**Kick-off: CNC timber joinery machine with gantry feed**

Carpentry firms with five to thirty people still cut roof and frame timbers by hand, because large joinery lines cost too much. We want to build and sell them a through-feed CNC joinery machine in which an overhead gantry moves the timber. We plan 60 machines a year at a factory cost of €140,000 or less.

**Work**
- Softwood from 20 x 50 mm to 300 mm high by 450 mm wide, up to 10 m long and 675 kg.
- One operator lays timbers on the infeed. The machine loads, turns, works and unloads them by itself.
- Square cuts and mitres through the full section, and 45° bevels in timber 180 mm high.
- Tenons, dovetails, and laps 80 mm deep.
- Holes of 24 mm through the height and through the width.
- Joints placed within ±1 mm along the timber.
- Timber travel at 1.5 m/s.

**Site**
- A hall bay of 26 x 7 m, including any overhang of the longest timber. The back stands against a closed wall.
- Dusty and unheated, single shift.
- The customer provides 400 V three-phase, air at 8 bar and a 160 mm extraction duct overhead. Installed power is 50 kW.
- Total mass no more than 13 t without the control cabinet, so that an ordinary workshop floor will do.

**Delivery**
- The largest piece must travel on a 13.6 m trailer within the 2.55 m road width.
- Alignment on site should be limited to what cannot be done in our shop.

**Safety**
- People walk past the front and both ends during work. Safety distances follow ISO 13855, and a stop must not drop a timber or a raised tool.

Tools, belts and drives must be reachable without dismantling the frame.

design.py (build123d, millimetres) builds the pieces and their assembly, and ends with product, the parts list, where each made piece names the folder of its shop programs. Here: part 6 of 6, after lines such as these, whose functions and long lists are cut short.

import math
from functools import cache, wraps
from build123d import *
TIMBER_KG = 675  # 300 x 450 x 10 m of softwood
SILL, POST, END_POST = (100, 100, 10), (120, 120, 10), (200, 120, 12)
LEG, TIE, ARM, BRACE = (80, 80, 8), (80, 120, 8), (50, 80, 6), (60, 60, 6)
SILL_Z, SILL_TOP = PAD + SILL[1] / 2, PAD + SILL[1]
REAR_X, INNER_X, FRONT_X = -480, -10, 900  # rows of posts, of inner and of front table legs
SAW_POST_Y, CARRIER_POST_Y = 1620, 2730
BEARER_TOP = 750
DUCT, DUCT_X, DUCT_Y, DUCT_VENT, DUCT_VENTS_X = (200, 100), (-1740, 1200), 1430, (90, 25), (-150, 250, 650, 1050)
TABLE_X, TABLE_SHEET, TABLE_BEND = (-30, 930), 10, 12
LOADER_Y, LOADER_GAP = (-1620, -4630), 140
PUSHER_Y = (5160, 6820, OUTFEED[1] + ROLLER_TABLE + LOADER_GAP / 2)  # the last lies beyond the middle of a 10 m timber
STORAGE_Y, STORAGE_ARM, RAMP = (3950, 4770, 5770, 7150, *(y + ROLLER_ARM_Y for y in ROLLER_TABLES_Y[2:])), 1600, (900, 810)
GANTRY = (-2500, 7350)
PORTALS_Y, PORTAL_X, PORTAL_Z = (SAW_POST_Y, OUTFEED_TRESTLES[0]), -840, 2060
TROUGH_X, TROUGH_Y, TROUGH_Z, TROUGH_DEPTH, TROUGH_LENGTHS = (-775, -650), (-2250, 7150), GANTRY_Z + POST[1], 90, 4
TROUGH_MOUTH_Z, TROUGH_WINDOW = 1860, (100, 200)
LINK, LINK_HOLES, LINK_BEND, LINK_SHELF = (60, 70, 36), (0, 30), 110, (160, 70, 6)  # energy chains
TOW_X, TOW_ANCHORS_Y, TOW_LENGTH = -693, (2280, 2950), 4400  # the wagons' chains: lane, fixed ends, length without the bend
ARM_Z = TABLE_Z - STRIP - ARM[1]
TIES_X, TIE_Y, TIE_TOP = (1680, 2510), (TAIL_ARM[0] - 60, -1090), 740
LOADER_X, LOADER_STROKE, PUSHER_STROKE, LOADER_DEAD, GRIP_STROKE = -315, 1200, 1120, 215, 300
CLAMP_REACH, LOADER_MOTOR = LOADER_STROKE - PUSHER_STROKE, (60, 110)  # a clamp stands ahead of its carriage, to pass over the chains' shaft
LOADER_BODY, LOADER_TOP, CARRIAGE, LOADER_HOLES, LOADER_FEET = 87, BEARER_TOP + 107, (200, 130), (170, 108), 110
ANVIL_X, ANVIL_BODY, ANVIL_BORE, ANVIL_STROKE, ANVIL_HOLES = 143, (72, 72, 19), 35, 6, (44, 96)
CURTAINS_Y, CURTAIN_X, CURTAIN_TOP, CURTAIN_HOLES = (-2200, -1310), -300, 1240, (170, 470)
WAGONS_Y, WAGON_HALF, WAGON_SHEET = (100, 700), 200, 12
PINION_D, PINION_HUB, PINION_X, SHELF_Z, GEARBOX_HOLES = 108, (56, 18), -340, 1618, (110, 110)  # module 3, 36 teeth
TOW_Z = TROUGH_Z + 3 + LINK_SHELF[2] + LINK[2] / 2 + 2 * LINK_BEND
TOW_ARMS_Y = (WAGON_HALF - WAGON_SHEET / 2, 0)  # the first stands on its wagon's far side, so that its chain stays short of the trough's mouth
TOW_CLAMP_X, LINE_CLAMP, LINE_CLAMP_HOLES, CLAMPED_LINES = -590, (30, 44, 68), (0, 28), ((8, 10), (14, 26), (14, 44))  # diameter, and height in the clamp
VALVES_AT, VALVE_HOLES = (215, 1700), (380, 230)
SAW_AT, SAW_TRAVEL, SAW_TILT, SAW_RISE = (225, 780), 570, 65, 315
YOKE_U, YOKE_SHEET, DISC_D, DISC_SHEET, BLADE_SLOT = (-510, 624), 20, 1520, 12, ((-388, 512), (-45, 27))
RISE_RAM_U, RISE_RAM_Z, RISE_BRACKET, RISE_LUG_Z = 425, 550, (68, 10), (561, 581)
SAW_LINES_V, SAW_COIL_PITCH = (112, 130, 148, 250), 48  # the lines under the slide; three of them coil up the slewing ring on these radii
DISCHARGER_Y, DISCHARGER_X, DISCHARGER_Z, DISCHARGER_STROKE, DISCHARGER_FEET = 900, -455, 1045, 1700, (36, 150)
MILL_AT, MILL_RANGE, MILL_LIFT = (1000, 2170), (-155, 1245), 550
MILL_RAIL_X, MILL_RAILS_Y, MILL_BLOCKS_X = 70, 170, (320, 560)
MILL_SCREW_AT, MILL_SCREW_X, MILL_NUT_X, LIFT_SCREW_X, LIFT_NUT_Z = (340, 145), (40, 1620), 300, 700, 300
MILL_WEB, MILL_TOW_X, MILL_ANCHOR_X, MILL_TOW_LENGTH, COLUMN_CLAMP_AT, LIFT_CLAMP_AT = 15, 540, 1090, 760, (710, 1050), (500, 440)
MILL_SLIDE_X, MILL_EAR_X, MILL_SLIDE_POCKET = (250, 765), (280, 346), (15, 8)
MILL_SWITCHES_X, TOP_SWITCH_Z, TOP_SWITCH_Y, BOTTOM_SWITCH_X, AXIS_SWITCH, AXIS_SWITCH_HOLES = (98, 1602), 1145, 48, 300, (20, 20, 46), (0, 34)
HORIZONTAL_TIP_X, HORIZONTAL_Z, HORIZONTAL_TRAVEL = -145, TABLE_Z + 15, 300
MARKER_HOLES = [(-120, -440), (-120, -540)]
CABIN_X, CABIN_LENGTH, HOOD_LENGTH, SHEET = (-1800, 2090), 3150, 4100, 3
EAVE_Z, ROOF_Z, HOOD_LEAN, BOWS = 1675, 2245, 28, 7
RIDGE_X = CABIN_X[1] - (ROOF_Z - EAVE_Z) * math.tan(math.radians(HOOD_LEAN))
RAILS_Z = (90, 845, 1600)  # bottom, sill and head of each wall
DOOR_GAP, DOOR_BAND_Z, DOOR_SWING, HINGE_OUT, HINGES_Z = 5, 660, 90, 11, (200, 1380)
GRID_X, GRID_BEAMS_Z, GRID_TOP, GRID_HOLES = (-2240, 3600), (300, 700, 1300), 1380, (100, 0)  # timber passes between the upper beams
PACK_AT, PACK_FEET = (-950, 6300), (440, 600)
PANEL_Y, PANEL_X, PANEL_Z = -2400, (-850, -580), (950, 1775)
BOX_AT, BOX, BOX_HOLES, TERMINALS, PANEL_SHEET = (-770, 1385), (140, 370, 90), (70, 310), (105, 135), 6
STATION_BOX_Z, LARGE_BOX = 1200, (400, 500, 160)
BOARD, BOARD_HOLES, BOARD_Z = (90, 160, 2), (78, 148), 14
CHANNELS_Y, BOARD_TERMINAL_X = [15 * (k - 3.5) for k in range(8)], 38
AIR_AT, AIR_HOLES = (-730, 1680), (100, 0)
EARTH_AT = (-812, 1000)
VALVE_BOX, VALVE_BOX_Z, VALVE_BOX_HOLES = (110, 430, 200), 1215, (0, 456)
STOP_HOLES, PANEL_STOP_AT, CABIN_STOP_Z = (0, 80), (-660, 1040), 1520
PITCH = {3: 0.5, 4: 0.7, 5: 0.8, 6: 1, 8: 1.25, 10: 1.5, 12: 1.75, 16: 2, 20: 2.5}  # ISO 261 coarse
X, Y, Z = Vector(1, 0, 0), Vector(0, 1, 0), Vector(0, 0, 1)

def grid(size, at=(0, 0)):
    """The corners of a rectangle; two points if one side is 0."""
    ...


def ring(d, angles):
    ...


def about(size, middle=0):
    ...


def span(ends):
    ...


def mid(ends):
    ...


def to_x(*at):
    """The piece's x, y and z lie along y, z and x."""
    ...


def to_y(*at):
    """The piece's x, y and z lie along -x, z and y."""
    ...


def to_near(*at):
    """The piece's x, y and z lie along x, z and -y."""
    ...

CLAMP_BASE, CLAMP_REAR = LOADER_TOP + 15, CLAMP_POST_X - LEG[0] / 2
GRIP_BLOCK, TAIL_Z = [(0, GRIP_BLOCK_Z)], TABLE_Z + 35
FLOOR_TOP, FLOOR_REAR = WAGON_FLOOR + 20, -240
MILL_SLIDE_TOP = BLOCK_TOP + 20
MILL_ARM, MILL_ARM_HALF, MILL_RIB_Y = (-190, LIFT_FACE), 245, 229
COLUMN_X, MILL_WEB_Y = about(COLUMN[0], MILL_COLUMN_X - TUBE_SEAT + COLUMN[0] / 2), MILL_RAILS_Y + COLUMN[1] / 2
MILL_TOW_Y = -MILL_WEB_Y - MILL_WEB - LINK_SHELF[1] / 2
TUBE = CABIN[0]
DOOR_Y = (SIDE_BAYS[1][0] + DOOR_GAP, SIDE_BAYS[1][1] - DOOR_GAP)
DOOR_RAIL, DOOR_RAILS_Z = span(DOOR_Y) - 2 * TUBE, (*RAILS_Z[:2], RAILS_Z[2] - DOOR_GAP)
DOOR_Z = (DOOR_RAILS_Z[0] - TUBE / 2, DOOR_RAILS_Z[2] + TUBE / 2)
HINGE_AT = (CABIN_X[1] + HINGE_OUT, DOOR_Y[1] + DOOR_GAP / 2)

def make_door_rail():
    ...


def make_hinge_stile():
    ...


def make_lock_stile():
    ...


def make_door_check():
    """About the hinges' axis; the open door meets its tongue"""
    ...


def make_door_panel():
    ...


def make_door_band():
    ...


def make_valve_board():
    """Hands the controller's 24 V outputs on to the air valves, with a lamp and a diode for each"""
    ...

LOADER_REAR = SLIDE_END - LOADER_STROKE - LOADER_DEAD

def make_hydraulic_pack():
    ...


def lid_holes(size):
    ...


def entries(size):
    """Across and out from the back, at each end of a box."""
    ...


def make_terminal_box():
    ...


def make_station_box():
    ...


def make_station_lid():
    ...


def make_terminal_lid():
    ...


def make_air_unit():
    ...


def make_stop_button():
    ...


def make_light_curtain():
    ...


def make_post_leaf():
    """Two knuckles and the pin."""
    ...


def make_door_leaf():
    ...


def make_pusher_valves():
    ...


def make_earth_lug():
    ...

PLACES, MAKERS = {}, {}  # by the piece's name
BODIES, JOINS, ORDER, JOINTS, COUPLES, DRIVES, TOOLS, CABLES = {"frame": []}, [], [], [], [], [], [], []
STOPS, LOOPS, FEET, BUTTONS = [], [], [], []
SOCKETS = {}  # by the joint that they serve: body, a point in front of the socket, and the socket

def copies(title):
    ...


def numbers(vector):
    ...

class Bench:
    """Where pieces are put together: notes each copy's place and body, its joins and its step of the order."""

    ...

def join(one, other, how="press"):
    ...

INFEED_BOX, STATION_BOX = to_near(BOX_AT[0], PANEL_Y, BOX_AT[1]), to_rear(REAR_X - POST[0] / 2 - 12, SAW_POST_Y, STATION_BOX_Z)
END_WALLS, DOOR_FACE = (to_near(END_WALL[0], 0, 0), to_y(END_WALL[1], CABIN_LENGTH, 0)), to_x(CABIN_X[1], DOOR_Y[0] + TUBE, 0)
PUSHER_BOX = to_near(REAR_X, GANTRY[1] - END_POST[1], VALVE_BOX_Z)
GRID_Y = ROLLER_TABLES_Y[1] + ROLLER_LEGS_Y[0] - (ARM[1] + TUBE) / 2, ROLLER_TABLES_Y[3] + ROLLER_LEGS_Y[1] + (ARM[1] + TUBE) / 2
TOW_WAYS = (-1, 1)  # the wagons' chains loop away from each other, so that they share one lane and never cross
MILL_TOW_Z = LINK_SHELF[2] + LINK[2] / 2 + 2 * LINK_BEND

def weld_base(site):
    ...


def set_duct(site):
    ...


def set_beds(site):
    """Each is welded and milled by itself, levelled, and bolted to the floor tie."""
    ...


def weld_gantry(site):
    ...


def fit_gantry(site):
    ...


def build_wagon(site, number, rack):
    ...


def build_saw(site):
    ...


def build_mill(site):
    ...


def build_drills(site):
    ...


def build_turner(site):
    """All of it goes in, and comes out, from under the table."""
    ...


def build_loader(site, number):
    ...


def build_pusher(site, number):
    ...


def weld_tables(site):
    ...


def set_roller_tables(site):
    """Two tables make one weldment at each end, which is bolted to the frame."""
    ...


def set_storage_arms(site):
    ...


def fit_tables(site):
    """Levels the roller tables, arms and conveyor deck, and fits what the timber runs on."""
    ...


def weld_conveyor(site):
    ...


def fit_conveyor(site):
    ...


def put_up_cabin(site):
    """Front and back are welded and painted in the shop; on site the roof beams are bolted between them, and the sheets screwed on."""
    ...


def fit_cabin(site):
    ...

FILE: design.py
def hang_door(site, hinge_post, stop):
    """The long bay opens, for changing tools and belts."""
    middle, door = CABIN_X[1] - TUBE / 2, Bench("door")
    stiles = door.weld(make_lock_stile, Pos(middle, DOOR_Y[0] + TUBE / 2, DOOR_Z[0]))
    door.weld(make_door_rail, *(to_y(middle, DOOR_Y[0] + TUBE, z) for z in DOOR_RAILS_Z), way=X)
    stiles += door.weld(make_hinge_stile, Pos(middle, DOOR_Y[1] - TUBE / 2, DOOR_Z[0]), way=Y)
    door.weld(make_door_panel, DOOR_FACE, way=X)
    door.weld(make_door_band, DOOR_FACE, way=X)
    site.add(door, "door", X, 100)
    for z in HINGES_Z:
        leaves = site.unit(make_post_leaf, make_door_leaf, Pos(*HINGE_AT, z), "door", way=X)
        join(leaves[0], hinge_post, "weld")
        join(leaves[1], stiles[1], "weld")
    (check,) = site.put(make_door_check, Pos(*HINGE_AT, RAILS_Z[2] - TUBE), way=X)
    join(check, hinge_post, "weld")
    # The guard lock holds it shut while any tool turns, and only then is it free to the hand
    site.joint("door", "hinge", (*HINGE_AT, HINGES_Z[0]), Z, (0, DOOR_SWING), holds_by="hand")
    STOPS.extend({"joint": "door", "at": at, "between": pair} for at, *pair in zip((0, DOOR_SWING), stiles, (stop, check)))


def fit_small(bench, make, place, size, length, flange, spots, travel=60):
    bench.put(make, place, way=Plane(place).z_dir, travel=travel)
    bench.screw(size, length, place * Pos(0, 0, flange), spots, past=travel)


def build_supply(site):
    fit_small(site, make_hydraulic_pack, Pos(*PACK_AT, SILL_TOP), 10, 20, 8, grid(PACK_FEET))
    fit_small(site, make_pusher_valves, PUSHER_BOX, 8, 16, 4, grid(VALVE_BOX_HOLES))
    fit_small(site, make_earth_lug, to_near(EARTH_AT[0], PANEL_Y, EARTH_AT[1]), 6, 10, 2, [(0, 0)])
    for box, size, case, cover in ((INFEED_BOX, BOX, make_terminal_box, make_terminal_lid), (STATION_BOX, LARGE_BOX, make_station_box, make_station_lid)):
        fit_small(site, case, box, 6, 10, 4, grid(BOX_HOLES), size[1])
        if box is INFEED_BOX:
            fit_small(site, make_valve_board, box * Pos(0, 0, BOARD_Z), 3, 8, BOARD[2], grid(BOARD_HOLES), BOX[2])
        fit_small(site, cover, box * Pos(0, 0, size[2] - 4), 4, 12, 4, lid_holes(size), size[1])
    fit_small(site, make_air_unit, to_near(AIR_AT[0], PANEL_Y, AIR_AT[1]), 6, 20, 6, grid(AIR_HOLES))
    fit_small(site, make_stop_button, to_near(PANEL_STOP_AT[0], PANEL_Y, PANEL_STOP_AT[1]), 5, 16, 4, grid(STOP_HOLES))
    for y in CURTAINS_Y:
        fit_small(site, make_light_curtain, to_x(CURTAIN_X + BRACE[0] / 2, y, BEARER_TOP - 10), 6, 20, 6, [(0, z) for z in CURTAIN_HOLES])


# ---------------------------------------------------------------- cables and hoses

CABLE, HOSE, AIR_HOSE, EARTH = "black rubber", "black rubber", "#c9c6b8 plastic", "#8fb830 plastic"
LANE_X, CROSSING_Z, UNDER_MESH = -706, 26, 490  # on the floor behind the posts; over the floor tie; under the rear mesh


def route(d, finish, *runs, rounding=40):
    """runs: a body and the corners that lie on it; a fourth number is a corner's radius. The line hangs free from body to body."""
    points = [(body, Vector(*tuple(point)[:3])) for body, *row in runs for point in row]
    radii = [tuple(point)[3:] for _, *row in runs for point in row]
    legs = [b - a for (_, a), (_, b) in zip(points, points[1:])]
    room = [0.48 * leg.length if 0 < k < len(legs) - 1 else min(0.9 * leg.length, 6 * d) for k, leg in enumerate(legs)]
    through = [(*points[0], legs[0])]
    for k, ((body, at), before, after) in enumerate(zip(points[1:], legs, legs[1:])):
        reach = min(radii[k + 1] or (max(4.5 * d, rounding), *room[k : k + 2]))
        through += [(body, at - before.normalized() * reach, before), (body, at + after.normalized() * reach, after)]
    through.append((*points[-1], legs[-1]))
    CABLES.append({"d": d, "finish": finish, "through": [[body, numbers(at), numbers(way.normalized())] for body, at, way in through]})


def gland(box, number, end):
    """From a terminal out through a gland at the box's top (1) or bottom (-1)."""
    size = BOX if box is INFEED_BOX else LARGE_BOX
    u, w = entries(size)[number]
    return [(box * Pos(u, end * v, w)).position for v in (TERMINALS[1], size[1] / 2 + 70 + 10 * (number % 3))]


def to_floor(box, number, z=CROSSING_Z):
    """Out at the bottom, and straight down."""
    terminal, outside = gland(box, number, -1)
    return terminal, Vector(outside.X, outside.Y, z)


def aloft(number, y):
    """From the station box's top, along the posts."""
    terminal, outside = gland(STATION_BOX, number, 1)
    z = outside.Z + 20 * (number // 3)
    return terminal, Vector(outside.X, outside.Y, z), Vector(outside.X, y, z)


def rolling(fixed, moving, heading, length):
    """The two corners of an energy chain of that length, without its bend, between its ends."""
    fixed, moving = Vector(fixed), Vector(moving)
    corner = fixed + heading * ((length + (moving - fixed).dot(heading)) / 2 + LINK_BEND)
    return (*corner, LINK_BEND - 1), (corner.X, corner.Y, moving.Z, LINK_BEND - 1)


def tow(wagon, line, side_lane, coming):
    """From the lane beside the chains through a wagon's chain and clamp: the corners on the frame, those on the wagon, and y of its way down."""
    way, y, anchor = TOW_WAYS[wagon - 1], WAGONS_Y[wagon - 1], TOW_ANCHORS_Y[wagon - 1]
    x, low, (side_x, side_z) = TOW_X + 20 * (line - 1), TOW_Z - 2 * LINK_BEND, side_lane
    turn_y, down_y, aside = anchor - way * (200 + 20 * line), y + way * (WAGON_SHEET / 2 + CLAMPED_LINES[line][1]), TOW_ARMS_Y[wagon - 1]
    entry = (side_x, turn_y - way * 200 * (coming == way), side_z), (x, turn_y, low)
    end = x, y + aside + way * (WAGON_SHEET / 2 + LINK_SHELF[0]), TOW_Z
    along_arm = (x, down_y + aside, TOW_Z), (REAR_X, down_y + aside, TOW_Z), (FLOOR_REAR, down_y, TOW_Z)
    return (*entry, *rolling((x, anchor, low), end, Y * way, TOW_LENGTH)), along_arm, down_y


def under_saw(lane):
    """A loop that rolls flat on the floor inside the saw's bed: the corners on the frame, and y of the strand that the slide draws."""
    near, far, front = SAW_AT[1] - 300 - 18 * lane, SAW_AT[1] + SAW_LINES_V[lane], 640 + 18 * lane
    return [(-580, near, 32), (-240, near, 32), (-100, near, 9), (front, near, 9, 135), (front, far, 9, 135)], far


def at_saw(*points):
    return [(SAW_AT[0] + u, SAW_AT[1] + v, *rest) for u, v, *rest in points]


def through_slew(y, way, v):
    """Up the saw's slewing ring in a slack coil, which opens and closes as it swivels, and out under the blade along the slot in the yoke's base."""
    r, quarters = y - SAW_AT[1], 7 - way
    coil = [(*corner, 9 + SAW_COIL_PITCH * k / 4, r) for k in range(1, quarters + 1) for corner in ring(2 * math.hypot(r, r), [45 + 90 * k])]
    out = (way * 60, -way * r, coil[-1][2] + 10), (way * 150, v, 125), (way * 215, v, 167)
    return ("saw traverse", *at_saw((120, r, 9), *coil[:3])), ("saw swivel", *at_saw(*coil[3:], *out))


def at_mill(*points):
    return [(MILL_AT[0] + x, MILL_AT[1] + y, *rest) for x, y, *rest in points]


def to_mill(number, across):
    """From the station box through the mill's energy chain, and level on from its moving end."""
    y, low = MILL_AT[1] + MILL_TOW_Y + across, MILL_TOW_Z - 2 * LINK_BEND
    terminal, foot_at = to_floor(STATION_BOX, number, low)
    loop = rolling((MILL_ANCHOR_X, y, low), (MILL_AT[0] + MILL_TOW_X, y, MILL_TOW_Z), X, MILL_TOW_LENGTH)
    return ("frame", terminal, foot_at, (foot_at.X, y, low), *loop), ("mill traverse", (MILL_AT[0] + 330, y, MILL_TOW_Z))


def to_lift(line):
    """Over the clamp on the column, and in a hanging loop to the clamp on the lift."""
    (x0, z0), (x1, z1), out = COLUMN_CLAMP_AT, LIFT_CLAMP_AT, CLAMPED_LINES[line][1]
    y0, y1, y = -MILL_WEB_Y - out, -MILL_RIB_Y - 7.5 - out, -325 - out
    column = at_mill((330, y, 360), (x0 + 50, y, 360), (x0 + 50, y - 30, z0 + 110), (x0, y0, z0 + 110), (x0, y0, z0 - 110))
    return ("mill traverse", *column), ("mill lift", *at_mill((x0, y0, 290, 100), (x1, y0, 290, 100), (x1, y1, z1 - 25, 8), (x1, y1, z1 + 90), (x1 - 110, y0 - 10, z1 + 90)))

def lay_cables():
    for wagon, y in enumerate(WAGONS_Y, 1):
        name, face = f"wagon {wagon}", y - WAGON_HALF
        for number, (d, line) in enumerate(((14, 1), (8, 0)), 2 * wagon - 2):
            terminal, bend = gland(INFEED_BOX, number, 1)
            x, front, lane = TROUGH_X[0] + 14 + 16 * number, GANTRY[0] - 80 - 18 * number, (TROUGH_X[0] - 2 + 16 * wagon, TROUGH_Z + (11 if line else 23))
            chain, along_arm, down_y = tow(wagon, line, lane, 1)
            mouth = (x, front, TROUGH_MOUTH_Z + 12), (lane[0], TROUGH_Y[0] + 30, TROUGH_MOUTH_Z + 1 + lane[1] - TROUGH_Z), (lane[0], TROUGH_Y[0] + 200, lane[1])
            to_servo = (20, down_y, TOW_Z), (20, down_y, SHELF_Z + 18)
            to_valves = (-68, down_y, TOW_Z), (-68, down_y, 1825), (-68, face - 40, 1825), (0, face - 40, 1800), (VALVES_AT[0] - 137, face - 40, 1800)
            route(d, CABLE, ("frame", terminal, bend, (bend.X, front, bend.Z), *mouth, *chain), (name, *along_arm, *(to_servo if line else to_valves)))
        (_, front, socket), module = SOCKETS[f"switch {wagon}"], Vector(VALVES_AT[0] - 115, face - 25, VALVES_AT[1] + 120)
        route(5, CABLE, (name, socket, front, (module.X, module.Y, front.Z), module))
    for side in (-1, 1):  # twin leads between the valve board and the terminal blocks
        for k, y in enumerate(CHANNELS_Y):
            x, low, high = BOARD_TERMINAL_X + 4, BOARD_Z + BOARD[2] + 4, 44 + 4 * k
            lead = (x, y, low), (x + 16, y, low), (x + 16, y, high), (x, side * 80, high), (x, side * TERMINALS[0], high)
            route(3, CABLE, ("frame", *((INFEED_BOX * Pos(side * u, v, w)).position for u, v, w in lead)))
    terminal, outside = gland(INFEED_BOX, 11, 1)
    route(6, CABLE, ("frame", terminal, (outside.X, outside.Y, AIR_AT[1] - 25)))
    terminal, outside = gland(INFEED_BOX, 11, -1)
    route(6, CABLE, ("frame", terminal, (outside.X, outside.Y, 1160), (PANEL_STOP_AT[0], PANEL_Y - 25, 1140), (PANEL_STOP_AT[0], PANEL_Y - 25, PANEL_STOP_AT[1] + 31)))
    terminal, outside = gland(INFEED_BOX, 6, -1)
    lug = Vector(EARTH_AT[0], PANEL_Y - 4.6, EARTH_AT[1] + 28)
    route(7, EARTH, ("frame", terminal, outside + Z * 10, lug + Z * 30, lug))
    (terminal, foot_at), (_, front, socket) = to_floor(INFEED_BOX, 0, 6), SOCKETS["cross chains"]
    route(12, CABLE, ("frame", terminal, foot_at, (foot_at.X, front.Y, 6), (front.X, front.Y, 6), front, socket))
    for number, y in enumerate(CURTAINS_Y, 1):
        (terminal, foot_at), x = to_floor(INFEED_BOX, number, 3), CURTAIN_X + BRACE[0] / 2 + 18
        route(6, CABLE, ("frame", terminal, foot_at, (foot_at.X, y + 110, 3), (foot_at.X, y + 110, 800), (x, y + 110, 800), (x, y, 800), (x, y, BEARER_TOP + CURTAIN_HOLES[0])))
    for number, y in enumerate(LOADER_Y, 4):  # position sensors
        (terminal, foot_at), z = to_floor(INFEED_BOX, number, 76), BEARER_TOP + 78
        route(6, CABLE, ("frame", terminal, foot_at, (foot_at.X, y - 36, 76), (foot_at.X, y - 36, z), (LOADER_REAR, y - 36, z)))
    for number, y in enumerate(PUSHER_Y):
        port, x, z = pusher_port(number) + X * 30, REAR_X - 125, UNDER_MESH - 80 - 15 * number
        route(6, CABLE, ("frame", port, (port.X, port.Y, z), (x, port.Y, z), (x, y + 25, z), (port.X, y + 25, z), (port.X, y + 25, BEARER_TOP)))
    start, end = to_floor(INFEED_BOX, 3, 60), to_floor(STATION_BOX, 5, 140)
    route(12, CABLE, ("frame", *start, (LANE_X + 60, -2000, 60), (LANE_X + 60, 1100, 60), (LANE_X + 60, 1280, 140), *reversed(end)))

    (loop, y), (terminal, foot_at), gap = under_saw(0), to_floor(STATION_BOX, 8, 135), YOKE_U[1] - 12
    over_duct = terminal, foot_at, (foot_at.X, 1270, 135), (foot_at.X, 1120, 32), (foot_at.X, loop[0][1], 32), *loop[1:]
    wall = at_saw((gap, 9, 167), (gap, 9, 800), (gap - 20, 110, 800))
    body, front, socket = SOCKETS["saw motor"]
    route(14, CABLE, ("frame", *over_duct), *through_slew(y, 1, 9), ("saw swivel", *wall), ("saw tilt", *at_saw((gap - 20, 95, 560), (gap - 20, 110, 250))), (body, *at_saw((490, 150, 250)), front, socket))
    bore = at_mill((260, -300, 300), (260, -300, 80), (130, -290, 80), (0, 0, 80))
    route(14, CABLE, *to_mill(6, -20), *to_lift(2), ("mill lift", *bore), ("mill swivel", *at_mill((0, 0, 271), (0, 270, 271), (-250, 270, 300))), SOCKETS["mill motor"])
    body, front, socket = SOCKETS["mill swivel"]
    route(12, CABLE, *to_mill(7, -4), *to_lift(1), (body, *at_mill((290, -400, 400), (290, -530, front.Z)), front, socket))
    body, front, socket = SOCKETS["mill lift"]
    route(12, CABLE, *to_mill(1, 11), (body, *at_mill((330, -335, 380), (780, -335, 380), (780, -335, 1300), (780, 170, front.Z)), front, socket))
    x, y, lane = COLUMN_X[0] - 20, TOP_SWITCH_Y - MILL_RAILS_Y + AXIS_SWITCH[0] / 2, -75  # between the column and the lift's nut shelf
    route(5, CABLE, *to_mill(3, 20), (body, *at_mill((330, -320, 345), (800, -320, 345), (800, lane, 345), (x, lane, 345), (x, lane, TOP_SWITCH_Z), (x, y, TOP_SWITCH_Z))))
    x, y, low, high = MILL_SLIDE_X[0] - 25, MILL_TOW_Y + 26, MILL_SLIDE_TOP - 10, MILL_SLIDE_TOP + 20  # along the slide's edge, under the arm's tubes
    route(5, CABLE, *to_mill(2, 26), (body, *at_mill((330, y, low), (x, y, low, 20), (x, -100, low), (x, 0, high), (BOTTOM_SWITCH_X - AXIS_SWITCH[0] / 2, 0, high))))
    far, (_, front, socket) = MILL_AT[1] + 440, SOCKETS["mill traverse"]
    route(12, CABLE, ("frame", *to_floor(STATION_BOX, 0), (-620, far + 20, CROSSING_Z), (front.X, far + 20, CROSSING_Z), (front.X, far + 20, front.Z), front, socket))
    for number, x in enumerate(MILL_SWITCHES_X, 9):
        route(5, CABLE, ("frame", *to_floor(STATION_BOX, number, 45), (-600, far, 45), (x, far, 45), (x, MILL_AT[1] + MILL_SCREW_AT[0] + AXIS_SWITCH[1] / 2, 45)))
    tails = []  # from the floor to the legs' stop buttons, under their arms, and to the light grid
    for end in ((place * Pos(0, 31, 10)).position for place in BUTTONS):
        x, z = TABLE_X[1] + 40 if end.Y > 0 else TIES_X[0] - 50, ARM_Z - 15
        tails.append([(x, end.Y, 3), (x, end.Y, z), (end.X, end.Y, z), end])
    for y in GRID_Y:
        inward = -math.copysign(1, y)
        tails.append([(GRID_X[0], y + inward * out, z) for out, z in ((150, 3), (150, 120), (TUBE / 2, 120))])
    for way, first in ((-1, 7), (1, 9)):
        for k, tail in enumerate(tail for tail in tails if tail[0][1] * way > 0):
            run = to_floor(INFEED_BOX, first + k, 3) if way < 0 else aloft(first + k, min(tail[0][1], GANTRY[1] - 60))
            x = run[-1].X
            route(6, CABLE, ("frame", *run, *[(x, run[-1].Y, 3)] * (tail[0][1] > GANTRY[1]), (x, tail[0][1], 3), *tail))
    _, front, socket = SOCKETS["cabin stop"]
    slack = [(2380, 3620), (2500, 1700), (2560, 500), (2740, 160), (2960, 420), (2880, 950), (2580, 1500), (2300, 3260)]  # lies loose beside the cabin
    run = aloft(0, 3620)
    route(10, CABLE, ("frame", *run, (run[-1].X, 3620, CROSSING_Z), *((x, y, 5) for x, y in slack), (front.X, front.Y + 30, 5), front, socket), rounding=250)
    for number in (1, 2, 3):
        body, front, socket = SOCKETS[f"drill spindle {number}"]
        run = aloft(number, front.Y + 100 * (number == 3))
        route(10, CABLE, ("frame", *run, (run[-1].X, run[-1].Y, front.Z + 250)), (body, *([(front.X, run[-1].Y, front.Z)] if number == 3 else [front]), socket))
    for number, y, z in ((4, PACK_AT[1] - 40, 1340), (5, PACK_AT[1] - 260, 1250)):  # pump motor; valves and position sensors
        run = aloft(number, y)
        route(12, CABLE, ("frame", *run, (PACK_AT[0], y, run[-1].Z), (PACK_AT[0], y, SILL_TOP + z)))
    (_, front, socket), run = SOCKETS["guard lock"], aloft(6, SAW_POST_Y - POST[1] / 2 - 10)
    x, y, z = PORTAL_X - POST[0] / 2 - 15, run[-1].Y, PORTAL_Z + POST[1] / 2  # behind the portal, and along its arm
    route(6, CABLE, ("frame", *run, (x, y, run[-1].Z), (x, y, z), (RIDGE_X - 80, y, z), (front.X, front.Y, EAVE_Z - TUBE), socket))
    (_, front, socket), run = SOCKETS["light barrier"], aloft(7, 3660)
    route(6, CABLE, ("frame", *run, (run[-1].X, 3660, CROSSING_Z), (-300, 3660, CROSSING_Z), (-100, 3660, 3), (front.X, 3660, 3), (front.X, front.Y, 3), socket))
    port = pusher_port(4)
    run = aloft(8, port.Y)
    route(6, CABLE, ("frame", *run, (run[-1].X, port.Y, UNDER_MESH), (port.X, port.Y, UNDER_MESH), port))


def pusher_port(number):
    """In the bottom of the pushers' valve box."""
    return (PUSHER_BOX * Pos(-20, -VALVE_BOX[1] / 2, 40 + 32 * number)).position


def along_floor(x, z, start, end):
    """Over the duct and the sills that lie in the way."""
    sills = [(y, half) for y, half in ((DUCT_Y, 160), (CARRIER_POST_Y, 110), *((y, 110) for y in about(PACK_FEET[1], PACK_AT[1]))) if min(start, end) < y < max(start, end)]
    hops = [(x, y + dy, z + dz) for y, half in sills for dy, dz in ((-half - 150, 0), (-half, 125), (half, 125), (half + 150, 0))]
    return hops if start < end else hops[::-1]


def from_pack(lane, y):
    """A twin hose and its cylinder's sensor lead, drawn as one line from the valve stack along the floor"""
    port = Vector(PACK_AT[0] - 90 + 18 * (lane % 10), PACK_AT[1] - 320, 1200 + 30 * (lane // 10))
    x, z, drop = LANE_X + 18 * (lane % 5), 8 + 17 * (lane // 5), port - Y * (130 + 30 * (lane // 10))
    return port, drop, (port.X, drop.Y, z), (x, port.Y - 600, z), *along_floor(x, z, port.Y - 600, y), (x, y, z)


def from_air_unit(number, y, lane=None):
    """lane: x of its way along the floor, if not beside the others."""
    port, x, z = Vector(AIR_AT[0] - 30 + 12 * (number % 2), PANEL_Y - 60, AIR_AT[1] - 14 + 14 * (number // 2)), LANE_X - 8 + 9 * number, 46
    hang = port - Y * (50 + 10 * number)
    over = [(lane, hang.Y + 400, z)] if lane else []
    return port, hang, (x + 10, hang.Y, 1000), (x, hang.Y, z), *over, *along_floor(lane or x, z, hang.Y, y), (lane or x, y, z)


def lay_hoses():
    for lane, name in enumerate(("drill feed 2", "drill feed 1", "drill feed 3")):
        body, front, socket = SOCKETS[name]
        run = from_pack(lane + 5, front.Y + 120 * (lane == 2))
        route(16, HOSE, ("frame", *run, (run[-1][0], run[-1][1], front.Z - 200 * (lane == 2))), (body, *([(front.X, run[-1][1], front.Z)] if lane == 2 else [front]), socket))
    _, front, socket = SOCKETS["vertical carrier"]
    run = from_pack(8, front.Y + 330)
    route(16, HOSE, ("frame", *run, (run[-1][0], front.Y + 180, 140), (front.X, front.Y + 60, front.Z), socket))
    _, front, socket = SOCKETS["horizontal carrier"]
    run = from_pack(9, front.Y + 200)
    route(16, HOSE, ("frame", *run, (front.X + 10, front.Y + 130, front.Z - 130), front, socket))
    _, front, socket = SOCKETS["saw traverse"]
    route(16, HOSE, ("frame", *from_pack(1, 200), (-560, 200, CROSSING_Z), (front.X, 200, CROSSING_Z), front, socket))
    (loop, y), gap = under_saw(1), YOKE_U[1] - 12
    wall = at_saw((gap, -9, 167), (gap, -9, 800), (gap - 20, -114, 800))
    route(16, HOSE, ("frame", *from_pack(3, loop[0][1]), *loop), *through_slew(y, 1, -9), ("saw swivel", *wall), ("saw tilt", *at_saw((gap - 20, -111, RISE_RAM_Z - 32))), SOCKETS["saw rise"])
    (loop, y), (_, front, socket) = under_saw(2), SOCKETS["saw tilt"]
    route(16, HOSE, ("frame", *from_pack(2, loop[0][1]), *loop), *through_slew(y, -1, 0), ("saw swivel", *at_saw((YOKE_U[0] - 85, 0, 167)), front, socket))
    (loop, y), (body, front, socket) = under_saw(3), SOCKETS["saw swivel"]
    edge = at_saw((-100, SAW_LINES_V[3], 45), (-460, SAW_LINES_V[3], 58), (-460, 360, front.Z), (-460, front.Y - SAW_AT[1], front.Z))
    route(16, HOSE, ("frame", *from_pack(4, loop[0][1]), *loop), (body, (SAW_AT[0] + 150, y, 9), *edge, front, socket))
    for lane, name in ((0, "turner"), (14, "tail turner")):
        _, front, socket = SOCKETS[name]
        route(16, HOSE, ("frame", *from_pack(lane, front.Y - 60), (-620, front.Y - 60, 150), (front.X, front.Y - 60, 150), front - Z * 200, socket))
    for wagon, y in enumerate(WAGONS_Y, 1):
        name, face, lane = f"wagon {wagon}", y - WAGON_HALF, (TROUGH_X[0] + 30, TROUGH_Z - 4 + 15 * wagon)
        port, window = Vector(PACK_AT[0] + 40 * wagon, PACK_AT[1] - 320, 1320), TROUGH_Y[1] - span(TROUGH_Y) / TROUGH_LENGTHS + mid(TROUGH_WINDOW) + 16 * wagon
        chain, along_arm, down_y = tow(wagon, 2, lane, -1)
        climb = port, port - Y * 200, (lane[0], window, 1560), (lane[0], window, lane[1])
        route(14, HOSE, ("frame", *climb, *chain), (name, *along_arm, (-52, down_y, TOW_Z), (-52, down_y, 1825), (-52, face - 90, 1825), (VALVES_AT[0] - 115, face - 130, 1790), (VALVES_AT[0] - 115, face - 60, 1790)))
        _, front, socket = SOCKETS[f"jaw {wagon}"]
        top = Vector(VALVES_AT[0] + 45, face - 33, VALVES_AT[1] + 120)
        route(12, HOSE, (name, top, top + Z * 90, (front.X, front.Y, top.Z + 90), front, socket))
        for upper, lower in ((-125, -140), (-105, -10), (35, -10), (55, 120)):  # the loops on the valve plate
            a, b = Vector(VALVES_AT[0] + upper, face - 48, VALVES_AT[1] + 20), Vector(VALVES_AT[0] + lower, face - 30, VALVES_AT[1] - 70)
            route(6, AIR_HOSE, (name, a, a - Z * 30, b + Z * 30, b))

    for number, y in enumerate(LOADER_Y):
        run = from_pack(12 + number, y)
        route(16, HOSE, ("frame", *run, (run[-1][0], y, BEARER_TOP + (LOADER_BODY - LOADER_MOTOR[0]) / 2)))
        (_, front, socket), run, post = SOCKETS[f"loader {number + 1}"], from_pack(10 + number, y + 110), LOADER_X + CLAMP_REAR
        tail = (post - 600, y + 60, TAIL_Z + 30), (post - 260, y, TAIL_Z + 30), (post - 60, y, TAIL_Z + 30), (post - 60, y + 20, 1270)
        bight = [(run[-1][0] - out, y + 110, z) for out, z in ((0, 700), (160, 700), (160, 220), (330, 220))]  # pays out the clamp's stroke
        route(16, HOSE, ("frame", *run, *bight), (f"loader {number + 1}", *tail), (f"grip {number + 1}", front + Vector(-60, 40, 280), front + Y * 40, socket))
        anvil = Vector(LOADER_X + ANVIL_X - ANVIL_BODY[0] / 2, y + 28, CLAMP_BASE + 13)  # a branch of the grip's closing line
        route(6, HOSE, (f"loader {number + 1}", (post - 150, y, TAIL_Z + 30), (post - 110, y + 50, TAIL_Z + 30), (post - 30, y + 48, anvil.Z), (anvil.X - 60, y + 48, anvil.Z), anvil - X * 25, anvil))
    port = pusher_port(3)
    run = from_air_unit(0, port.Y, REAR_X - 90)
    route(8, AIR_HOSE, ("frame", *run, (*run[-1][:2], UNDER_MESH), (port.X, port.Y, UNDER_MESH), port))
    for number, y in enumerate(PUSHER_Y):
        port, x, z = pusher_port(number), REAR_X - 112, UNDER_MESH - 30 - 15 * number
        route(8, AIR_HOSE, ("frame", port, (port.X, port.Y, z), (x, port.Y, z), (x, y, z), (port.X, y, z), (port.X, y, BEARER_TOP)))
    run, top = from_air_unit(1, SAW_POST_Y + 320), Vector(DISCHARGER_X - 350, DISCHARGER_Y, DISCHARGER_Z + 60)
    route(8, AIR_HOSE, ("frame", *run, (top.X, run[-1][1], top.Z + 70), top + Z * 70, top))
    run, top = from_air_unit(2, CARRIER_POST_Y - 280), Vector(HORIZONTAL_TIP_X + mid([z for _, z in MARKER_HOLES]), CARRIER_POST_Y + 170, HORIZONTAL_Z - MARKER_HOLES[0][0] + 20)
    route(8, AIR_HOSE, ("frame", *run, (*run[-1][:2], top.Z + 300)), ("horizontal carrier", top + Z * 150, top))


def build_machine():
    site = Bench()
    weld_base(site)
    weld_tables(site)
    weld_gantry(site)  # the frame, 12.2 m long and 2.5 m wide, is blasted, painted and shipped whole; all else is bolted to it
    set_duct(site)
    set_beds(site)
    set_roller_tables(site)
    set_storage_arms(site)
    weld_conveyor(site)
    build_turner(site)
    fit_tables(site)
    rack = fit_gantry(site)
    build_saw(site)
    build_mill(site)
    build_drills(site)
    for number in (1, 2):
        build_loader(site, number)
        build_wagon(site, number, rack)
    for number in (1, 2, 3):
        build_pusher(site, number)
    fit_conveyor(site)
    build_supply(site)
    put_up_cabin(site)
    fit_cabin(site)
    lay_cables()
    lay_hoses()
    ORDER.extend(site.steps)


def parts_list():
    """Each piece's line, with the threads of the bought ones."""
    lines = {}
    for title, make in MAKERS.items():
        make()
        lines[title] = line = dict(make.entry)
        threads = [f for f in make.features if f["kind"] in ("tapped", "stud")]
        if "bought" not in line:
            line["folder"] = make.__name__.removeprefix("make_")
        elif threads:
            line["threads"] = [{"male": f["kind"] == "stud", "d": f["d"], "pitch": f.get("pitch") or PITCH[f["d"]], "from": numbers(f["at"]), "to": numbers(f["at"] + f["along"] * f["depth"])} for f in threads]
    return lines


if __name__ == "__main__":
    build_machine()
    assembly = Compound(children=[
        *copies("Floor pad"),  # Floor pad
        *copies("Infeed sill"),  # Infeed sill
        *copies("Floor tie"),  # Floor tie
        *copies("Outfeed sill"),  # Outfeed sill
        *copies("Cross sill"),  # Cross sill
        *copies("Post shoe"),  # Post shoe
        *copies("Carrier sill"),  # Carrier sill
        *copies("Pack sill"),  # Pack sill
        *copies("Post"),  # Post
        *copies("Carrier post"),  # Carrier post
        *copies("Post brace"),  # Post brace
        *copies("Table leg"),  # Table leg
        *copies("Infeed bearer"),  # Infeed bearer
        *copies("Outfeed bearer"),  # Outfeed bearer
        *copies("Guard bar"),  # Guard bar
        *copies("Infeed back rail"),  # Infeed back rail
        *copies("Outfeed back rail"),  # Outfeed back rail
        *copies("Bridge"),  # Bridge
        *copies("Curtain bracket"),  # Curtain bracket
        *copies("Curtain post"),  # Curtain post
        *copies("Carrier ram shelf"),  # Carrier ram shelf
        *copies("Turner drive wall"),  # Turner drive wall
        *copies("Turner bearing wall"),  # Turner bearing wall
        *copies("Discharger beam"),  # Discharger beam
        *copies("Station panel"),  # Station panel
        *copies("First table"),  # First table
        *copies("Turner table"),  # Turner table
        *copies("Last table"),  # Last table
        *copies("Fence"),  # Fence
        *copies("First outfeed table"),  # First outfeed table
        *copies("Middle outfeed table"),  # Middle outfeed table
        *copies("Last outfeed table"),  # Last outfeed table
        *copies("Table end"),  # Table end
        *copies("End post"),  # End post
        *copies("End return"),  # End return
        *copies("Return cap"),  # Return cap
        *copies("Knee brace"),  # Knee brace
        *copies("Guide beam"),  # Guide beam
        *copies("Guide rail"),  # Guide rail
        *copies("Track"),  # Track
        *copies("Rack seat"),  # Rack seat
        *copies("Switch flag"),  # Switch flag
        *copies("Outrigger"),  # Outrigger
        *copies("Trough stand"),  # Trough stand
        *copies("Trough mouth"),  # Trough mouth
        *copies("Cable trough"),  # Cable trough
        *copies("Chain shelf"),  # Chain shelf
        *copies("Portal post"),  # Portal post
        *copies("Portal arm"),  # Portal arm
        *copies("Portal hanger"),  # Portal hanger
        *copies("Near overhead beam"),  # Near overhead beam
        *copies("Far overhead beam"),  # Far overhead beam
        *copies("Beam cap"),  # Beam cap
        *copies("Return closer"),  # Return closer
        *copies("Buffer pad"),  # Buffer pad
        *copies("Supply panel"),  # Supply panel
        *copies("Rear mesh"),  # Rear mesh
        *copies("Duct floor"),  # Duct floor
        *copies("Chip duct"),  # Chip duct
        *copies("Duct cap"),  # Duct cap
        *copies("Duct riser"),  # Duct riser
        *copies("Cap screw M8x16"),  # Cap screw M8x16
        *copies("Saw bed"),  # Saw bed
        *copies("Ram bracket"),  # Ram bracket
        *copies("Mill bed"),  # Mill bed
        *copies("Screw drive wall"),  # Screw drive wall
        *copies("Screw end wall"),  # Screw end wall
        *copies("Drill bed"),  # Drill bed
        *copies("Bed lug"),  # Bed lug
        *copies("Bed shim"),  # Bed shim
        *copies("Set screw M16x20"),  # Set screw M16x20
        *copies("Washer 12"),  # Washer 12
        *copies("Cap screw M12x35"),  # Cap screw M12x35
        *copies("Roller side"),  # Roller side
        *copies("Arm leg"),  # Arm leg
        *copies("Foot plate"),  # Foot plate
        *copies("Roller tie"),  # Roller tie
        *copies("Turner tail wall"),  # Turner tail wall
        *copies("Infeed skid"),  # Infeed skid
        *copies("Splice plate"),  # Splice plate
        *copies("Barrier sill"),  # Barrier sill
        *copies("Pusher bearer"),  # Pusher bearer
        *copies("Storage arm"),  # Storage arm
        *copies("Arm flange"),  # Arm flange
        *copies("Button leg"),  # Button leg
        *copies("Unloading ramp"),  # Unloading ramp
        *copies("Deck tie"),  # Deck tie
        *copies("Drive cheek"),  # Drive cheek
        *copies("Chain beam"),  # Chain beam
        *copies("Idler cheek"),  # Idler cheek
        *copies("Chain guide"),  # Chain guide
        *copies("Chain side"),  # Chain side
        *copies("Tray hanger"),  # Tray hanger
        *copies("Return tray"),  # Return tray
        *copies("Gearmotor shelf"),  # Gearmotor shelf
        *copies("Deck leg"),  # Deck leg
        *copies("Long stay"),  # Long stay
        *copies("Cross stay"),  # Cross stay
        *copies("Guard rail"),  # Guard rail
        *copies("Guard post"),  # Guard post
        *copies("Guard mesh"),  # Guard mesh
        *copies("Arm rest"),  # Arm rest
        *copies("Deck arm"),  # Deck arm
        *copies("Rotary actuator"),  # Rotary actuator
        *copies("Actuator output"),  # Actuator output
        *copies("Turner tube"),  # Turner tube
        *copies("Turner drive arm"),  # Turner drive arm
        *copies("Turner idle arm"),  # Turner idle arm
        *copies("Turner journal"),  # Turner journal
        *copies("Flange bearing"),  # Flange bearing
        *copies("Flange bearing ring"),  # Flange bearing ring
        *copies("Set screw M8x10"),  # Set screw M8x10
        *copies("Lock nut"),  # Lock nut
        *copies("Levelling stud"),  # Levelling stud
        *copies("Table roller"),  # Table roller
        *copies("Cap screw M10x20"),  # Cap screw M10x20
        *copies("Wear plate"),  # Wear plate
        *copies("Large washer"),  # Large washer
        *copies("Cap screw M5x16"),  # Cap screw M5x16
        *copies("Storage strip"),  # Storage strip
        *copies("Countersunk screw M6x40"),  # Countersunk screw M6x40
        *copies("Ramp strip"),  # Ramp strip
        *copies("Countersunk screw M6x25"),  # Countersunk screw M6x25
        *copies("Deck strip"),  # Deck strip
        *copies("Bridge strip"),  # Bridge strip
        *copies("End strip"),  # End strip
        *copies("Buffer"),  # Buffer
        *copies("Rack"),  # Rack
        *copies("Cap screw M8x30"),  # Cap screw M8x30
        *copies("Rail 1200"),  # Rail 1200
        *copies("Large block"),  # Large block
        *copies("Saw slide"),  # Saw slide
        *copies("Ram lug"),  # Ram lug
        *copies("Saw slew case"),  # Saw slew case
        *copies("Saw slew ring"),  # Saw slew ring
        *copies("Cap screw M8x25"),  # Cap screw M8x25
        *copies("Barrel 570"),  # Barrel 570
        *copies("Rod 570"),  # Rod 570
        *copies("Yoke base"),  # Yoke base
        *copies("Yoke drive wall"),  # Yoke drive wall
        *copies("Yoke pivot wall"),  # Yoke pivot wall
        *copies("Pivot block"),  # Pivot block
        *copies("Yoke rib"),  # Yoke rib
        *copies("Tilt crank"),  # Tilt crank
        *copies("Cap screw M12x40"),  # Cap screw M12x40
        *copies("Cradle drive cheek"),  # Cradle drive cheek
        *copies("Cradle tie"),  # Cradle tie
        *copies("Cradle pivot cheek"),  # Cradle pivot cheek
        *copies("Rise stay"),  # Rise stay
        *copies("Rise bracket"),  # Rise bracket
        *copies("Pivot bush"),  # Pivot bush
        *copies("Rail 540"),  # Rail 540
        *copies("Cap screw M6x25"),  # Cap screw M6x25
        *copies("Small block"),  # Small block
        *copies("Saw lift"),  # Saw lift
        *copies("Lift end"),  # Lift end
        *copies("Rise lug"),  # Rise lug
        *copies("Belt guard"),  # Belt guard
        *copies("Cap screw M6x20"),  # Cap screw M6x20
        *copies("Lift shim"),  # Lift shim
        *copies("Barrel 315"),  # Barrel 315
        *copies("Rod 315"),  # Rod 315
        *copies("Saw arbor"),  # Saw arbor
        *copies("Bearing outer ring"),  # Bearing outer ring
        *copies("Bearing inner ring"),  # Bearing inner ring
        *copies("Arbor spacer"),  # Arbor spacer
        *copies("Arbor housing"),  # Arbor housing
        *copies("Bearing cap"),  # Bearing cap
        *copies("Cap screw M4x12"),  # Cap screw M4x12
        *copies("Pulley washer"),  # Pulley washer
        *copies("Wedge washers"),  # Wedge washers
        *copies("Cap screw M12x30"),  # Cap screw M12x30
        *copies("Saw motor"),  # Saw motor
        *copies("Saw motor shaft"),  # Saw motor shaft
        *copies("Washer 10"),  # Washer 10
        *copies("Cap screw M10x35"),  # Cap screw M10x35
        *copies("Arbor key"),  # Arbor key
        *copies("Arbor pulley"),  # Arbor pulley
        *copies("Pulley"),  # Pulley
        *copies("Belt"),  # Belt
        *copies("Inner flange"),  # Inner flange
        *copies("Drive pin"),  # Drive pin
        *copies("Saw blade"),  # Saw blade
        *copies("Outer flange"),  # Outer flange
        *copies("Cap screw M16x40"),  # Cap screw M16x40
        *copies("Cam spacer"),  # Cam spacer
        *copies("Cam roller"),  # Cam roller
        *copies("Pivot pin"),  # Pivot pin
        *copies("Saw table"),  # Saw table
        *copies("Countersunk screw M10x30"),  # Countersunk screw M10x30
        *copies("Discharger cylinder"),  # Discharger cylinder
        *copies("Discharger rods"),  # Discharger rods
        *copies("Paddle"),  # Paddle
        *copies("Countersunk screw M8x25"),  # Countersunk screw M8x25
        *copies("Rail 1840"),  # Rail 1840
        *copies("Mill slide"),  # Mill slide
        *copies("Traverse nut wall"),  # Traverse nut wall
        *copies("Mill column"),  # Mill column
        *copies("Column back"),  # Column back
        *copies("Column web"),  # Column web
        *copies("Column cap"),  # Column cap
        *copies("Rail 1040"),  # Rail 1040
        *copies("Axis switch"),  # Axis switch
        *copies("Mill energy chain"),  # Mill energy chain
        *copies("Cap screw M6x10"),  # Cap screw M6x10
        *copies("Cable clamp"),  # Cable clamp
        *copies("Cap screw M6x80"),  # Cap screw M6x80
        *copies("Traverse screw"),  # Traverse screw
        *copies("Traverse nut"),  # Traverse nut
        *copies("Thrust lantern"),  # Thrust lantern
        *copies("Thrust ring"),  # Thrust ring
        *copies("Shaft nut"),  # Shaft nut
        *copies("Coupling"),  # Coupling
        *copies("Axis servo"),  # Axis servo
        *copies("Axis servo shaft"),  # Axis servo shaft
        *copies("End bearing"),  # End bearing
        *copies("End bearing ring"),  # End bearing ring
        *copies("Screw cover"),  # Screw cover
        *copies("Mill lift"),  # Mill lift
        *copies("Lift nut shelf"),  # Lift nut shelf
        *copies("Mill arm"),  # Mill arm
        *copies("Mill arm tube"),  # Mill arm tube
        *copies("Mill arm rib"),  # Mill arm rib
        *copies("Mill slew case"),  # Mill slew case
        *copies("Mill slew ring"),  # Mill slew ring
        *copies("Lift screw"),  # Lift screw
        *copies("Lift nut"),  # Lift nut
        *copies("Head base"),  # Head base
        *copies("Head cutter cheek"),  # Head cutter cheek
        *copies("Head motor cheek"),  # Head motor cheek
        *copies("Head side"),  # Head side
        *copies("Head back"),  # Head back
        *copies("Mill spindle"),  # Mill spindle
        *copies("Spindle spacer"),  # Spindle spacer
        *copies("Spindle housing"),  # Spindle housing
        *copies("Motor spacer"),  # Motor spacer
        *copies("Mill motor"),  # Mill motor
        *copies("Mill motor shaft"),  # Mill motor shaft
        *copies("Pulley key"),  # Pulley key
        *copies("Spindle nut"),  # Spindle nut
        *copies("Belt cover"),  # Belt cover
        *copies("Belt cover cap"),  # Belt cover cap
        *copies("Cover spacer"),  # Cover spacer
        *copies("End mill"),  # End mill
        *copies("Cutter key"),  # Cutter key
        *copies("Cutter head"),  # Cutter head
        *copies("Cutter washer"),  # Cutter washer
        *copies("Dovetail cutter"),  # Dovetail cutter
        *copies("Rail 880"),  # Rail 880
        *copies("Vertical carrier"),  # Vertical carrier
        *copies("Vertical feed bed"),  # Vertical feed bed
        *copies("Feed bed rib"),  # Feed bed rib
        *copies("Drill nose"),  # Drill nose
        *copies("Feed ram bracket"),  # Feed ram bracket
        *copies("Barrel 450"),  # Barrel 450
        *copies("Rod 450"),  # Rod 450
        *copies("Drill bush"),  # Drill bush
        *copies("Rail 600"),  # Rail 600
        *copies("Short feed slide"),  # Short feed slide
        *copies("Drill motor plate"),  # Drill motor plate
        *copies("Feed lug"),  # Feed lug
        *copies("Barrel 325"),  # Barrel 325
        *copies("Rod 325"),  # Rod 325
        *copies("Drill motor"),  # Drill motor
        *copies("Drill chuck"),  # Drill chuck
        *copies("Washer 8"),  # Washer 8
        *copies("Short bit"),  # Short bit
        *copies("Rail 720"),  # Rail 720
        *copies("Horizontal carrier"),  # Horizontal carrier
        *copies("Carrier lug"),  # Carrier lug
        *copies("Barrel 300"),  # Barrel 300
        *copies("Rod 300"),  # Rod 300
        *copies("Marker"),  # Marker
        *copies("Rail 840"),  # Rail 840
        *copies("Long feed slide"),  # Long feed slide
        *copies("Barrel 605"),  # Barrel 605
        *copies("Rod 605"),  # Rod 605
        *copies("Long bit"),  # Long bit
        *copies("Clamp foot"),  # Clamp foot
        *copies("Clamp post"),  # Clamp post
        *copies("Clamp tail"),  # Clamp tail
        *copies("Rail 420"),  # Rail 420
        *copies("Anvil cylinder"),  # Anvil cylinder
        *copies("Anvil piston"),  # Anvil piston
        *copies("Finger back"),  # Finger back
        *copies("Finger"),  # Finger
        *copies("Finger pad"),  # Finger pad
        *copies("Loader axis"),  # Loader axis
        *copies("Loader carriage"),  # Loader carriage
        *copies("Wagon floor"),  # Wagon floor
        *copies("Wagon bulkhead"),  # Wagon bulkhead
        *copies("Wagon side"),  # Wagon side
        *copies("Shelf cleat"),  # Shelf cleat
        *copies("Wagon rear end"),  # Wagon rear end
        *copies("Wagon front end"),  # Wagon front end
        *copies("Guide yoke"),  # Guide yoke
        *copies("Tow arm"),  # Tow arm
        *copies("Tow shelf"),  # Tow shelf
        *copies("Short rib"),  # Short rib
        *copies("Long rib"),  # Long rib
        *copies("Fixed jaw"),  # Fixed jaw
        *copies("Fixed jaw rib"),  # Fixed jaw rib
        *copies("Track roller"),  # Track roller
        *copies("Roller nut"),  # Roller nut
        *copies("Jaw slide"),  # Jaw slide
        *copies("Jaw lug"),  # Jaw lug
        *copies("Moving jaw"),  # Moving jaw
        *copies("Moving jaw rib"),  # Moving jaw rib
        *copies("Jaw pad"),  # Jaw pad
        *copies("Wagon valves"),  # Wagon valves
        *copies("Limit switch"),  # Limit switch
        *copies("Wagon energy chain"),  # Wagon energy chain
        *copies("Drive shelf"),  # Drive shelf
        *copies("Wagon servo"),  # Wagon servo
        *copies("Wagon servo shaft"),  # Wagon servo shaft
        *copies("Pinion"),  # Pinion
        *copies("Pusher foot"),  # Pusher foot
        *copies("Pusher dog"),  # Pusher dog
        *copies("Pusher cylinder"),  # Pusher cylinder
        *copies("Pusher carriage"),  # Pusher carriage
        *copies("Idler axle"),  # Idler axle
        *copies("Idler sprocket"),  # Idler sprocket
        *copies("Idler nut"),  # Idler nut
        *copies("Idler bolt"),  # Idler bolt
        *copies("Conveyor shaft"),  # Conveyor shaft
        *copies("Conveyor key"),  # Conveyor key
        *copies("Drive sprocket"),  # Drive sprocket
        *copies("Carrying disc"),  # Carrying disc
        *copies("Gearmotor key"),  # Gearmotor key
        *copies("Conveyor motor"),  # Conveyor motor
        *copies("Conveyor motor hub"),  # Conveyor motor hub
        *copies("Chain"),  # Chain
        *copies("Hydraulic pack"),  # Hydraulic pack
        *copies("Pusher valves"),  # Pusher valves
        *copies("Earth lug"),  # Earth lug
        *copies("Terminal box"),  # Terminal box
        *copies("Valve board"),  # Valve board
        *copies("Cap screw M3x8"),  # Cap screw M3x8
        *copies("Terminal lid"),  # Terminal lid
        *copies("Station box"),  # Station box
        *copies("Station lid"),  # Station lid
        *copies("Air unit"),  # Air unit
        *copies("Stop button"),  # Stop button
        *copies("Light curtain"),  # Light curtain
        *copies("Mouth post"),  # Mouth post
        *copies("End rail"),  # End rail
        *copies("Front post"),  # Front post
        *copies("Switch post"),  # Switch post
        *copies("Lock post"),  # Lock post
        *copies("Door stop"),  # Door stop
        *copies("Offcut chute"),  # Offcut chute
        *copies("Short side rail"),  # Short side rail
        *copies("Eave rail"),  # Eave rail
        *copies("Louvre slat"),  # Louvre slat
        *copies("Bay lid"),  # Bay lid
        *copies("Bay post"),  # Bay post
        *copies("Bay side"),  # Bay side
        *copies("Gable rail"),  # Gable rail
        *copies("Gable post"),  # Gable post
        *copies("Gable sill"),  # Gable sill
        *copies("Rafter"),  # Rafter
        *copies("Gable"),  # Gable
        *copies("Cabin splice"),  # Cabin splice
        *copies("Hood"),  # Hood
        *copies("End panel"),  # End panel
        *copies("Roof beam"),  # Roof beam
        *copies("Rear post"),  # Rear post
        *copies("Rear end sheet"),  # Rear end sheet
        *copies("Screen post"),  # Screen post
        *copies("Rear screen"),  # Rear screen
        *copies("Roof sheet"),  # Roof sheet
        *copies("Middle roof sheet"),  # Middle roof sheet
        *copies("Lock stile"),  # Lock stile
        *copies("Door rail"),  # Door rail
        *copies("Hinge stile"),  # Hinge stile
        *copies("Door panel"),  # Door panel
        *copies("Door band"),  # Door band
        *copies("Post leaf"),  # Post leaf
        *copies("Door leaf"),  # Door leaf
        *copies("Door check"),  # Door check
        *copies("Door window"),  # Door window
        *copies("Door skirt"),  # Door skirt
        *copies("Door handle"),  # Door handle
        *copies("Lock tongue"),  # Lock tongue
        *copies("Guard lock"),  # Guard lock
        *copies("Cap screw M5x45"),  # Cap screw M5x45
        *copies("Chip screen"),  # Chip screen
        *copies("End window"),  # End window
        *copies("End skirt"),  # End skirt
        *copies("Short window"),  # Short window
        *copies("Bay front"),  # Bay front
        *copies("Short skirt"),  # Short skirt
        *copies("Discharger sheet"),  # Discharger sheet
        *copies("Rod guard"),  # Rod guard
        *copies("Rod guard cap"),  # Rod guard cap
        *copies("Rear sheet"),  # Rear sheet
        *copies("Light barrier"),  # Light barrier
        *copies("Reflector"),  # Reflector
        *copies("Light grid"),  # Light grid
        *copies("Mirror column"),  # Mirror column
    ])

    def moves(seconds, **targets):
        return {"move": {name.replace("_", " "): value for name, value in targets.items()}, "seconds": seconds}

    product = {
        "name": "Through-feed CNC timber joinery machine",
        "yearly": 60,
        "pieces": parts_list(),
        "bodies": BODIES,
        "joins": JOINS,
        "joints": JOINTS,
        "stops": STOPS,
        "loops": LOOPS,
        "couples": COUPLES,
        "drives": DRIVES,
        "tools": TOOLS,
        "carries": [{"on": [f"Storage strip-{k + 1}" for k in range(len(STORAGE_Y))], "newtons": 10 * TIMBER_KG}],

        # The control cabinet stands apart and is left out; its leads plug into the sockets of the infeed box and the station box.
        # 400 V 3~ from its isolator and 125 A fuses, through two contactors in series that the stop loop opens; each branch has its own breaker:
        #   wagons 1, 2          servo drives 9 A, 25 A peak; 16 A      infeed box, top; hybrid cables 14 with brake and resolver, in the energy chains
        #   cross chains         contactor and brake relay; 4 A         infeed box, bottom; cable 12
        #   saw motor            soft starter and brake relay, 22 A; 25 A    station box, bottom; cable 14, up through the slewing ring
        #   mill motor           inverter with braking resistor, and brake relay, 22 A; 32 A    station box, bottom; cable 14, by the mill's chain and up through its ring
        #   mill traverse, lift and swivel    servo drives 7 A, 18 A peak; 10 A    station box, bottom; hybrid cables 12 with brake and absolute encoder
        #   drills 1 to 3        contactors and brake relays; 5 A each  station box, top; cables 10
        #   hydraulic pump       contactor; 8 A                         station box, top; cable 12
        # With all running, the infeed box (63 A) carries 22 A behind 40 A fuses, and the station box (100 A) 88 A behind 100 A fuses.
        # Each motor's cable has an earth core; the frame has its own lug.
        # 24 V 20 A from the cabinet's supply, fused at 4 A and 10 A, with the field bus, linked from box to box by a cable 12:
        #   wagons' valves, pressure, limit and jaw switches     their I/O modules, 2 A each    cables 8 in the energy chains
        #   proportional valves, cylinder sensors and encoders   the pack's I/O module, 8 A     cable 12; sensor leads in the hoses' sleeves
        #   air valves           valve board, 0.1 A each          cable 6 to the valve island; cable 6 to the pushers' valves
        #   light curtains, cross slides' position sensors, the mill's four limit switches    inputs, 0.2 A each    cables 6 and 5
        #   six stop buttons, light grid, light barrier, guard lock    two channels of the safety relay, reset at the console    cables 6 and 10
        #   the pack's shut-off and dump valve, the air unit's exhaust valve    two undelayed outputs of the safety relay, 1.5 A    cores in the pack's cable 12 and the valve island's cable 6
        # A stop takes oil and air from all their drives at once; the load-holding valves keep jaws, grips and raised axes where they are.
        # A stop is of category 1: servos and inverter brake under power, the other motors' spring brakes close at once, the clamps hold,
        # and the two contactors drop 1.5 s later. Saw and mill stand within 1.25 s, for which ISO 13855 asks 850 + 1600 x 1.25 = 2850;
        # the shortest way from the light grid, round a mouth post, is 3050 to the blade and 2900 to the mill.
        # Oil from the pack, 20 l a minute, by a twin hose to each drive: 100 bar for jaws, turners, loading slides, swivel and tilt, 40 bar for the rest.
        # Air at 8 bar to the pushers, the discharger and the marker; both lines of a cylinder are drawn as one
        "cables": CABLES,
        "order": ORDER,
        "show": [
            moves(0.6, cross_chains=-540, grip_1=GRIP_STROKE, grip_2=GRIP_STROKE, wagon_1=-600, wagon_2=2300),  # bring a timber to the table
            moves(0.5, loader_1=LOADER_STROKE, loader_2=LOADER_STROKE),
            moves(0.2, grip_1=140, grip_2=140, anvil_1=ANVIL_STROKE, anvil_2=ANVIL_STROKE),
            moves(0.3, loader_1=750, loader_2=750),  # draw it over the turner, and turn it
            moves(0.2, grip_1=GRIP_STROKE, grip_2=GRIP_STROKE, anvil_1=0, anvil_2=0),
            moves(0.2, loader_1=210, loader_2=210),
            moves(0.3, turner=-90, tail_turner=-90),
            moves(0.3, loader_1=600, loader_2=600, turner=0, tail_turner=0),
            moves(0.2, grip_1=190, grip_2=190, anvil_1=ANVIL_STROKE, anvil_2=ANVIL_STROKE),
            moves(0.3, loader_1=210, loader_2=210),  # lay it against the fence
            moves(0.2, grip_1=GRIP_STROKE, grip_2=GRIP_STROKE, anvil_1=0, anvil_2=0),
            moves(0.2, loader_1=0, loader_2=0),
            moves(0.3, grip_1=0, grip_2=0, wagon_1=-1100),
            moves(0.2, jaw_1=-320),  # grip it
            moves(0.6, wagon_1=0, saw_swivel=45, saw_traverse=-250, saw_spindle=-720),
            moves(0.3, saw_rise=SAW_RISE, saw_spindle=-1440),  # saw a mitre: the wagon follows the traverse, so that the blade stays in its kerf
            moves(0.4, saw_traverse=-50, wagon_1=-200, saw_spindle=-2160),
            moves(0.2, saw_rise=0, saw_spindle=-2520),
            moves(0.4, saw_swivel=0, saw_tilt=-45, saw_traverse=-250, wagon_1=0, saw_spindle=-3240),  # and a bevel
            moves(0.3, saw_rise=290, saw_spindle=-3960),
            moves(0.3, saw_traverse=-50, saw_spindle=-4680),
            moves(0.2, saw_rise=0, saw_spindle=-5040),
            moves(0.3, saw_tilt=0, saw_traverse=SAW_TRAVEL / 2, wagon_1=-450),
            moves(0.4, discharger=DISCHARGER_STROKE),  # push the offcut down the chute
            moves(0.3, discharger=0, saw_traverse=0),
            moves(0.6, wagon_1=1200, mill_spindle=720),  # mill a joint between the wagons
            moves(0.6, jaw_2=-320, mill_traverse=-600, mill_lift=300, mill_swivel=90, mill_spindle=2160),
            moves(0.5, mill_traverse=0, mill_lift=0, mill_swivel=0, mill_spindle=2880),
            moves(0.5, wagon_1=2300, wagon_2=3400, vertical_carrier=-120, horizontal_carrier=150),  # drill it
            moves(0.4, drill_feed_1=300, drill_feed_2=300, drill_feed_3=400, drill_spindle_1=720, drill_spindle_2=720, drill_spindle_3=720),
            moves(0.3, drill_feed_1=0, drill_feed_2=0, drill_feed_3=0, jaw_1=0),
            moves(0.7, wagon_1=-600, wagon_2=5800),  # carry it out
            moves(0.6, jaw_2=0, wagon_2=2300),
            moves(0.4, pusher_1=PUSHER_STROKE, pusher_2=PUSHER_STROKE, pusher_3=PUSHER_STROKE),  # push it onto the storage arms
        ],
        "spec": {"grams": 11_500_000, "volts": 400, "watts": 50_000},  # watts as installed
    }
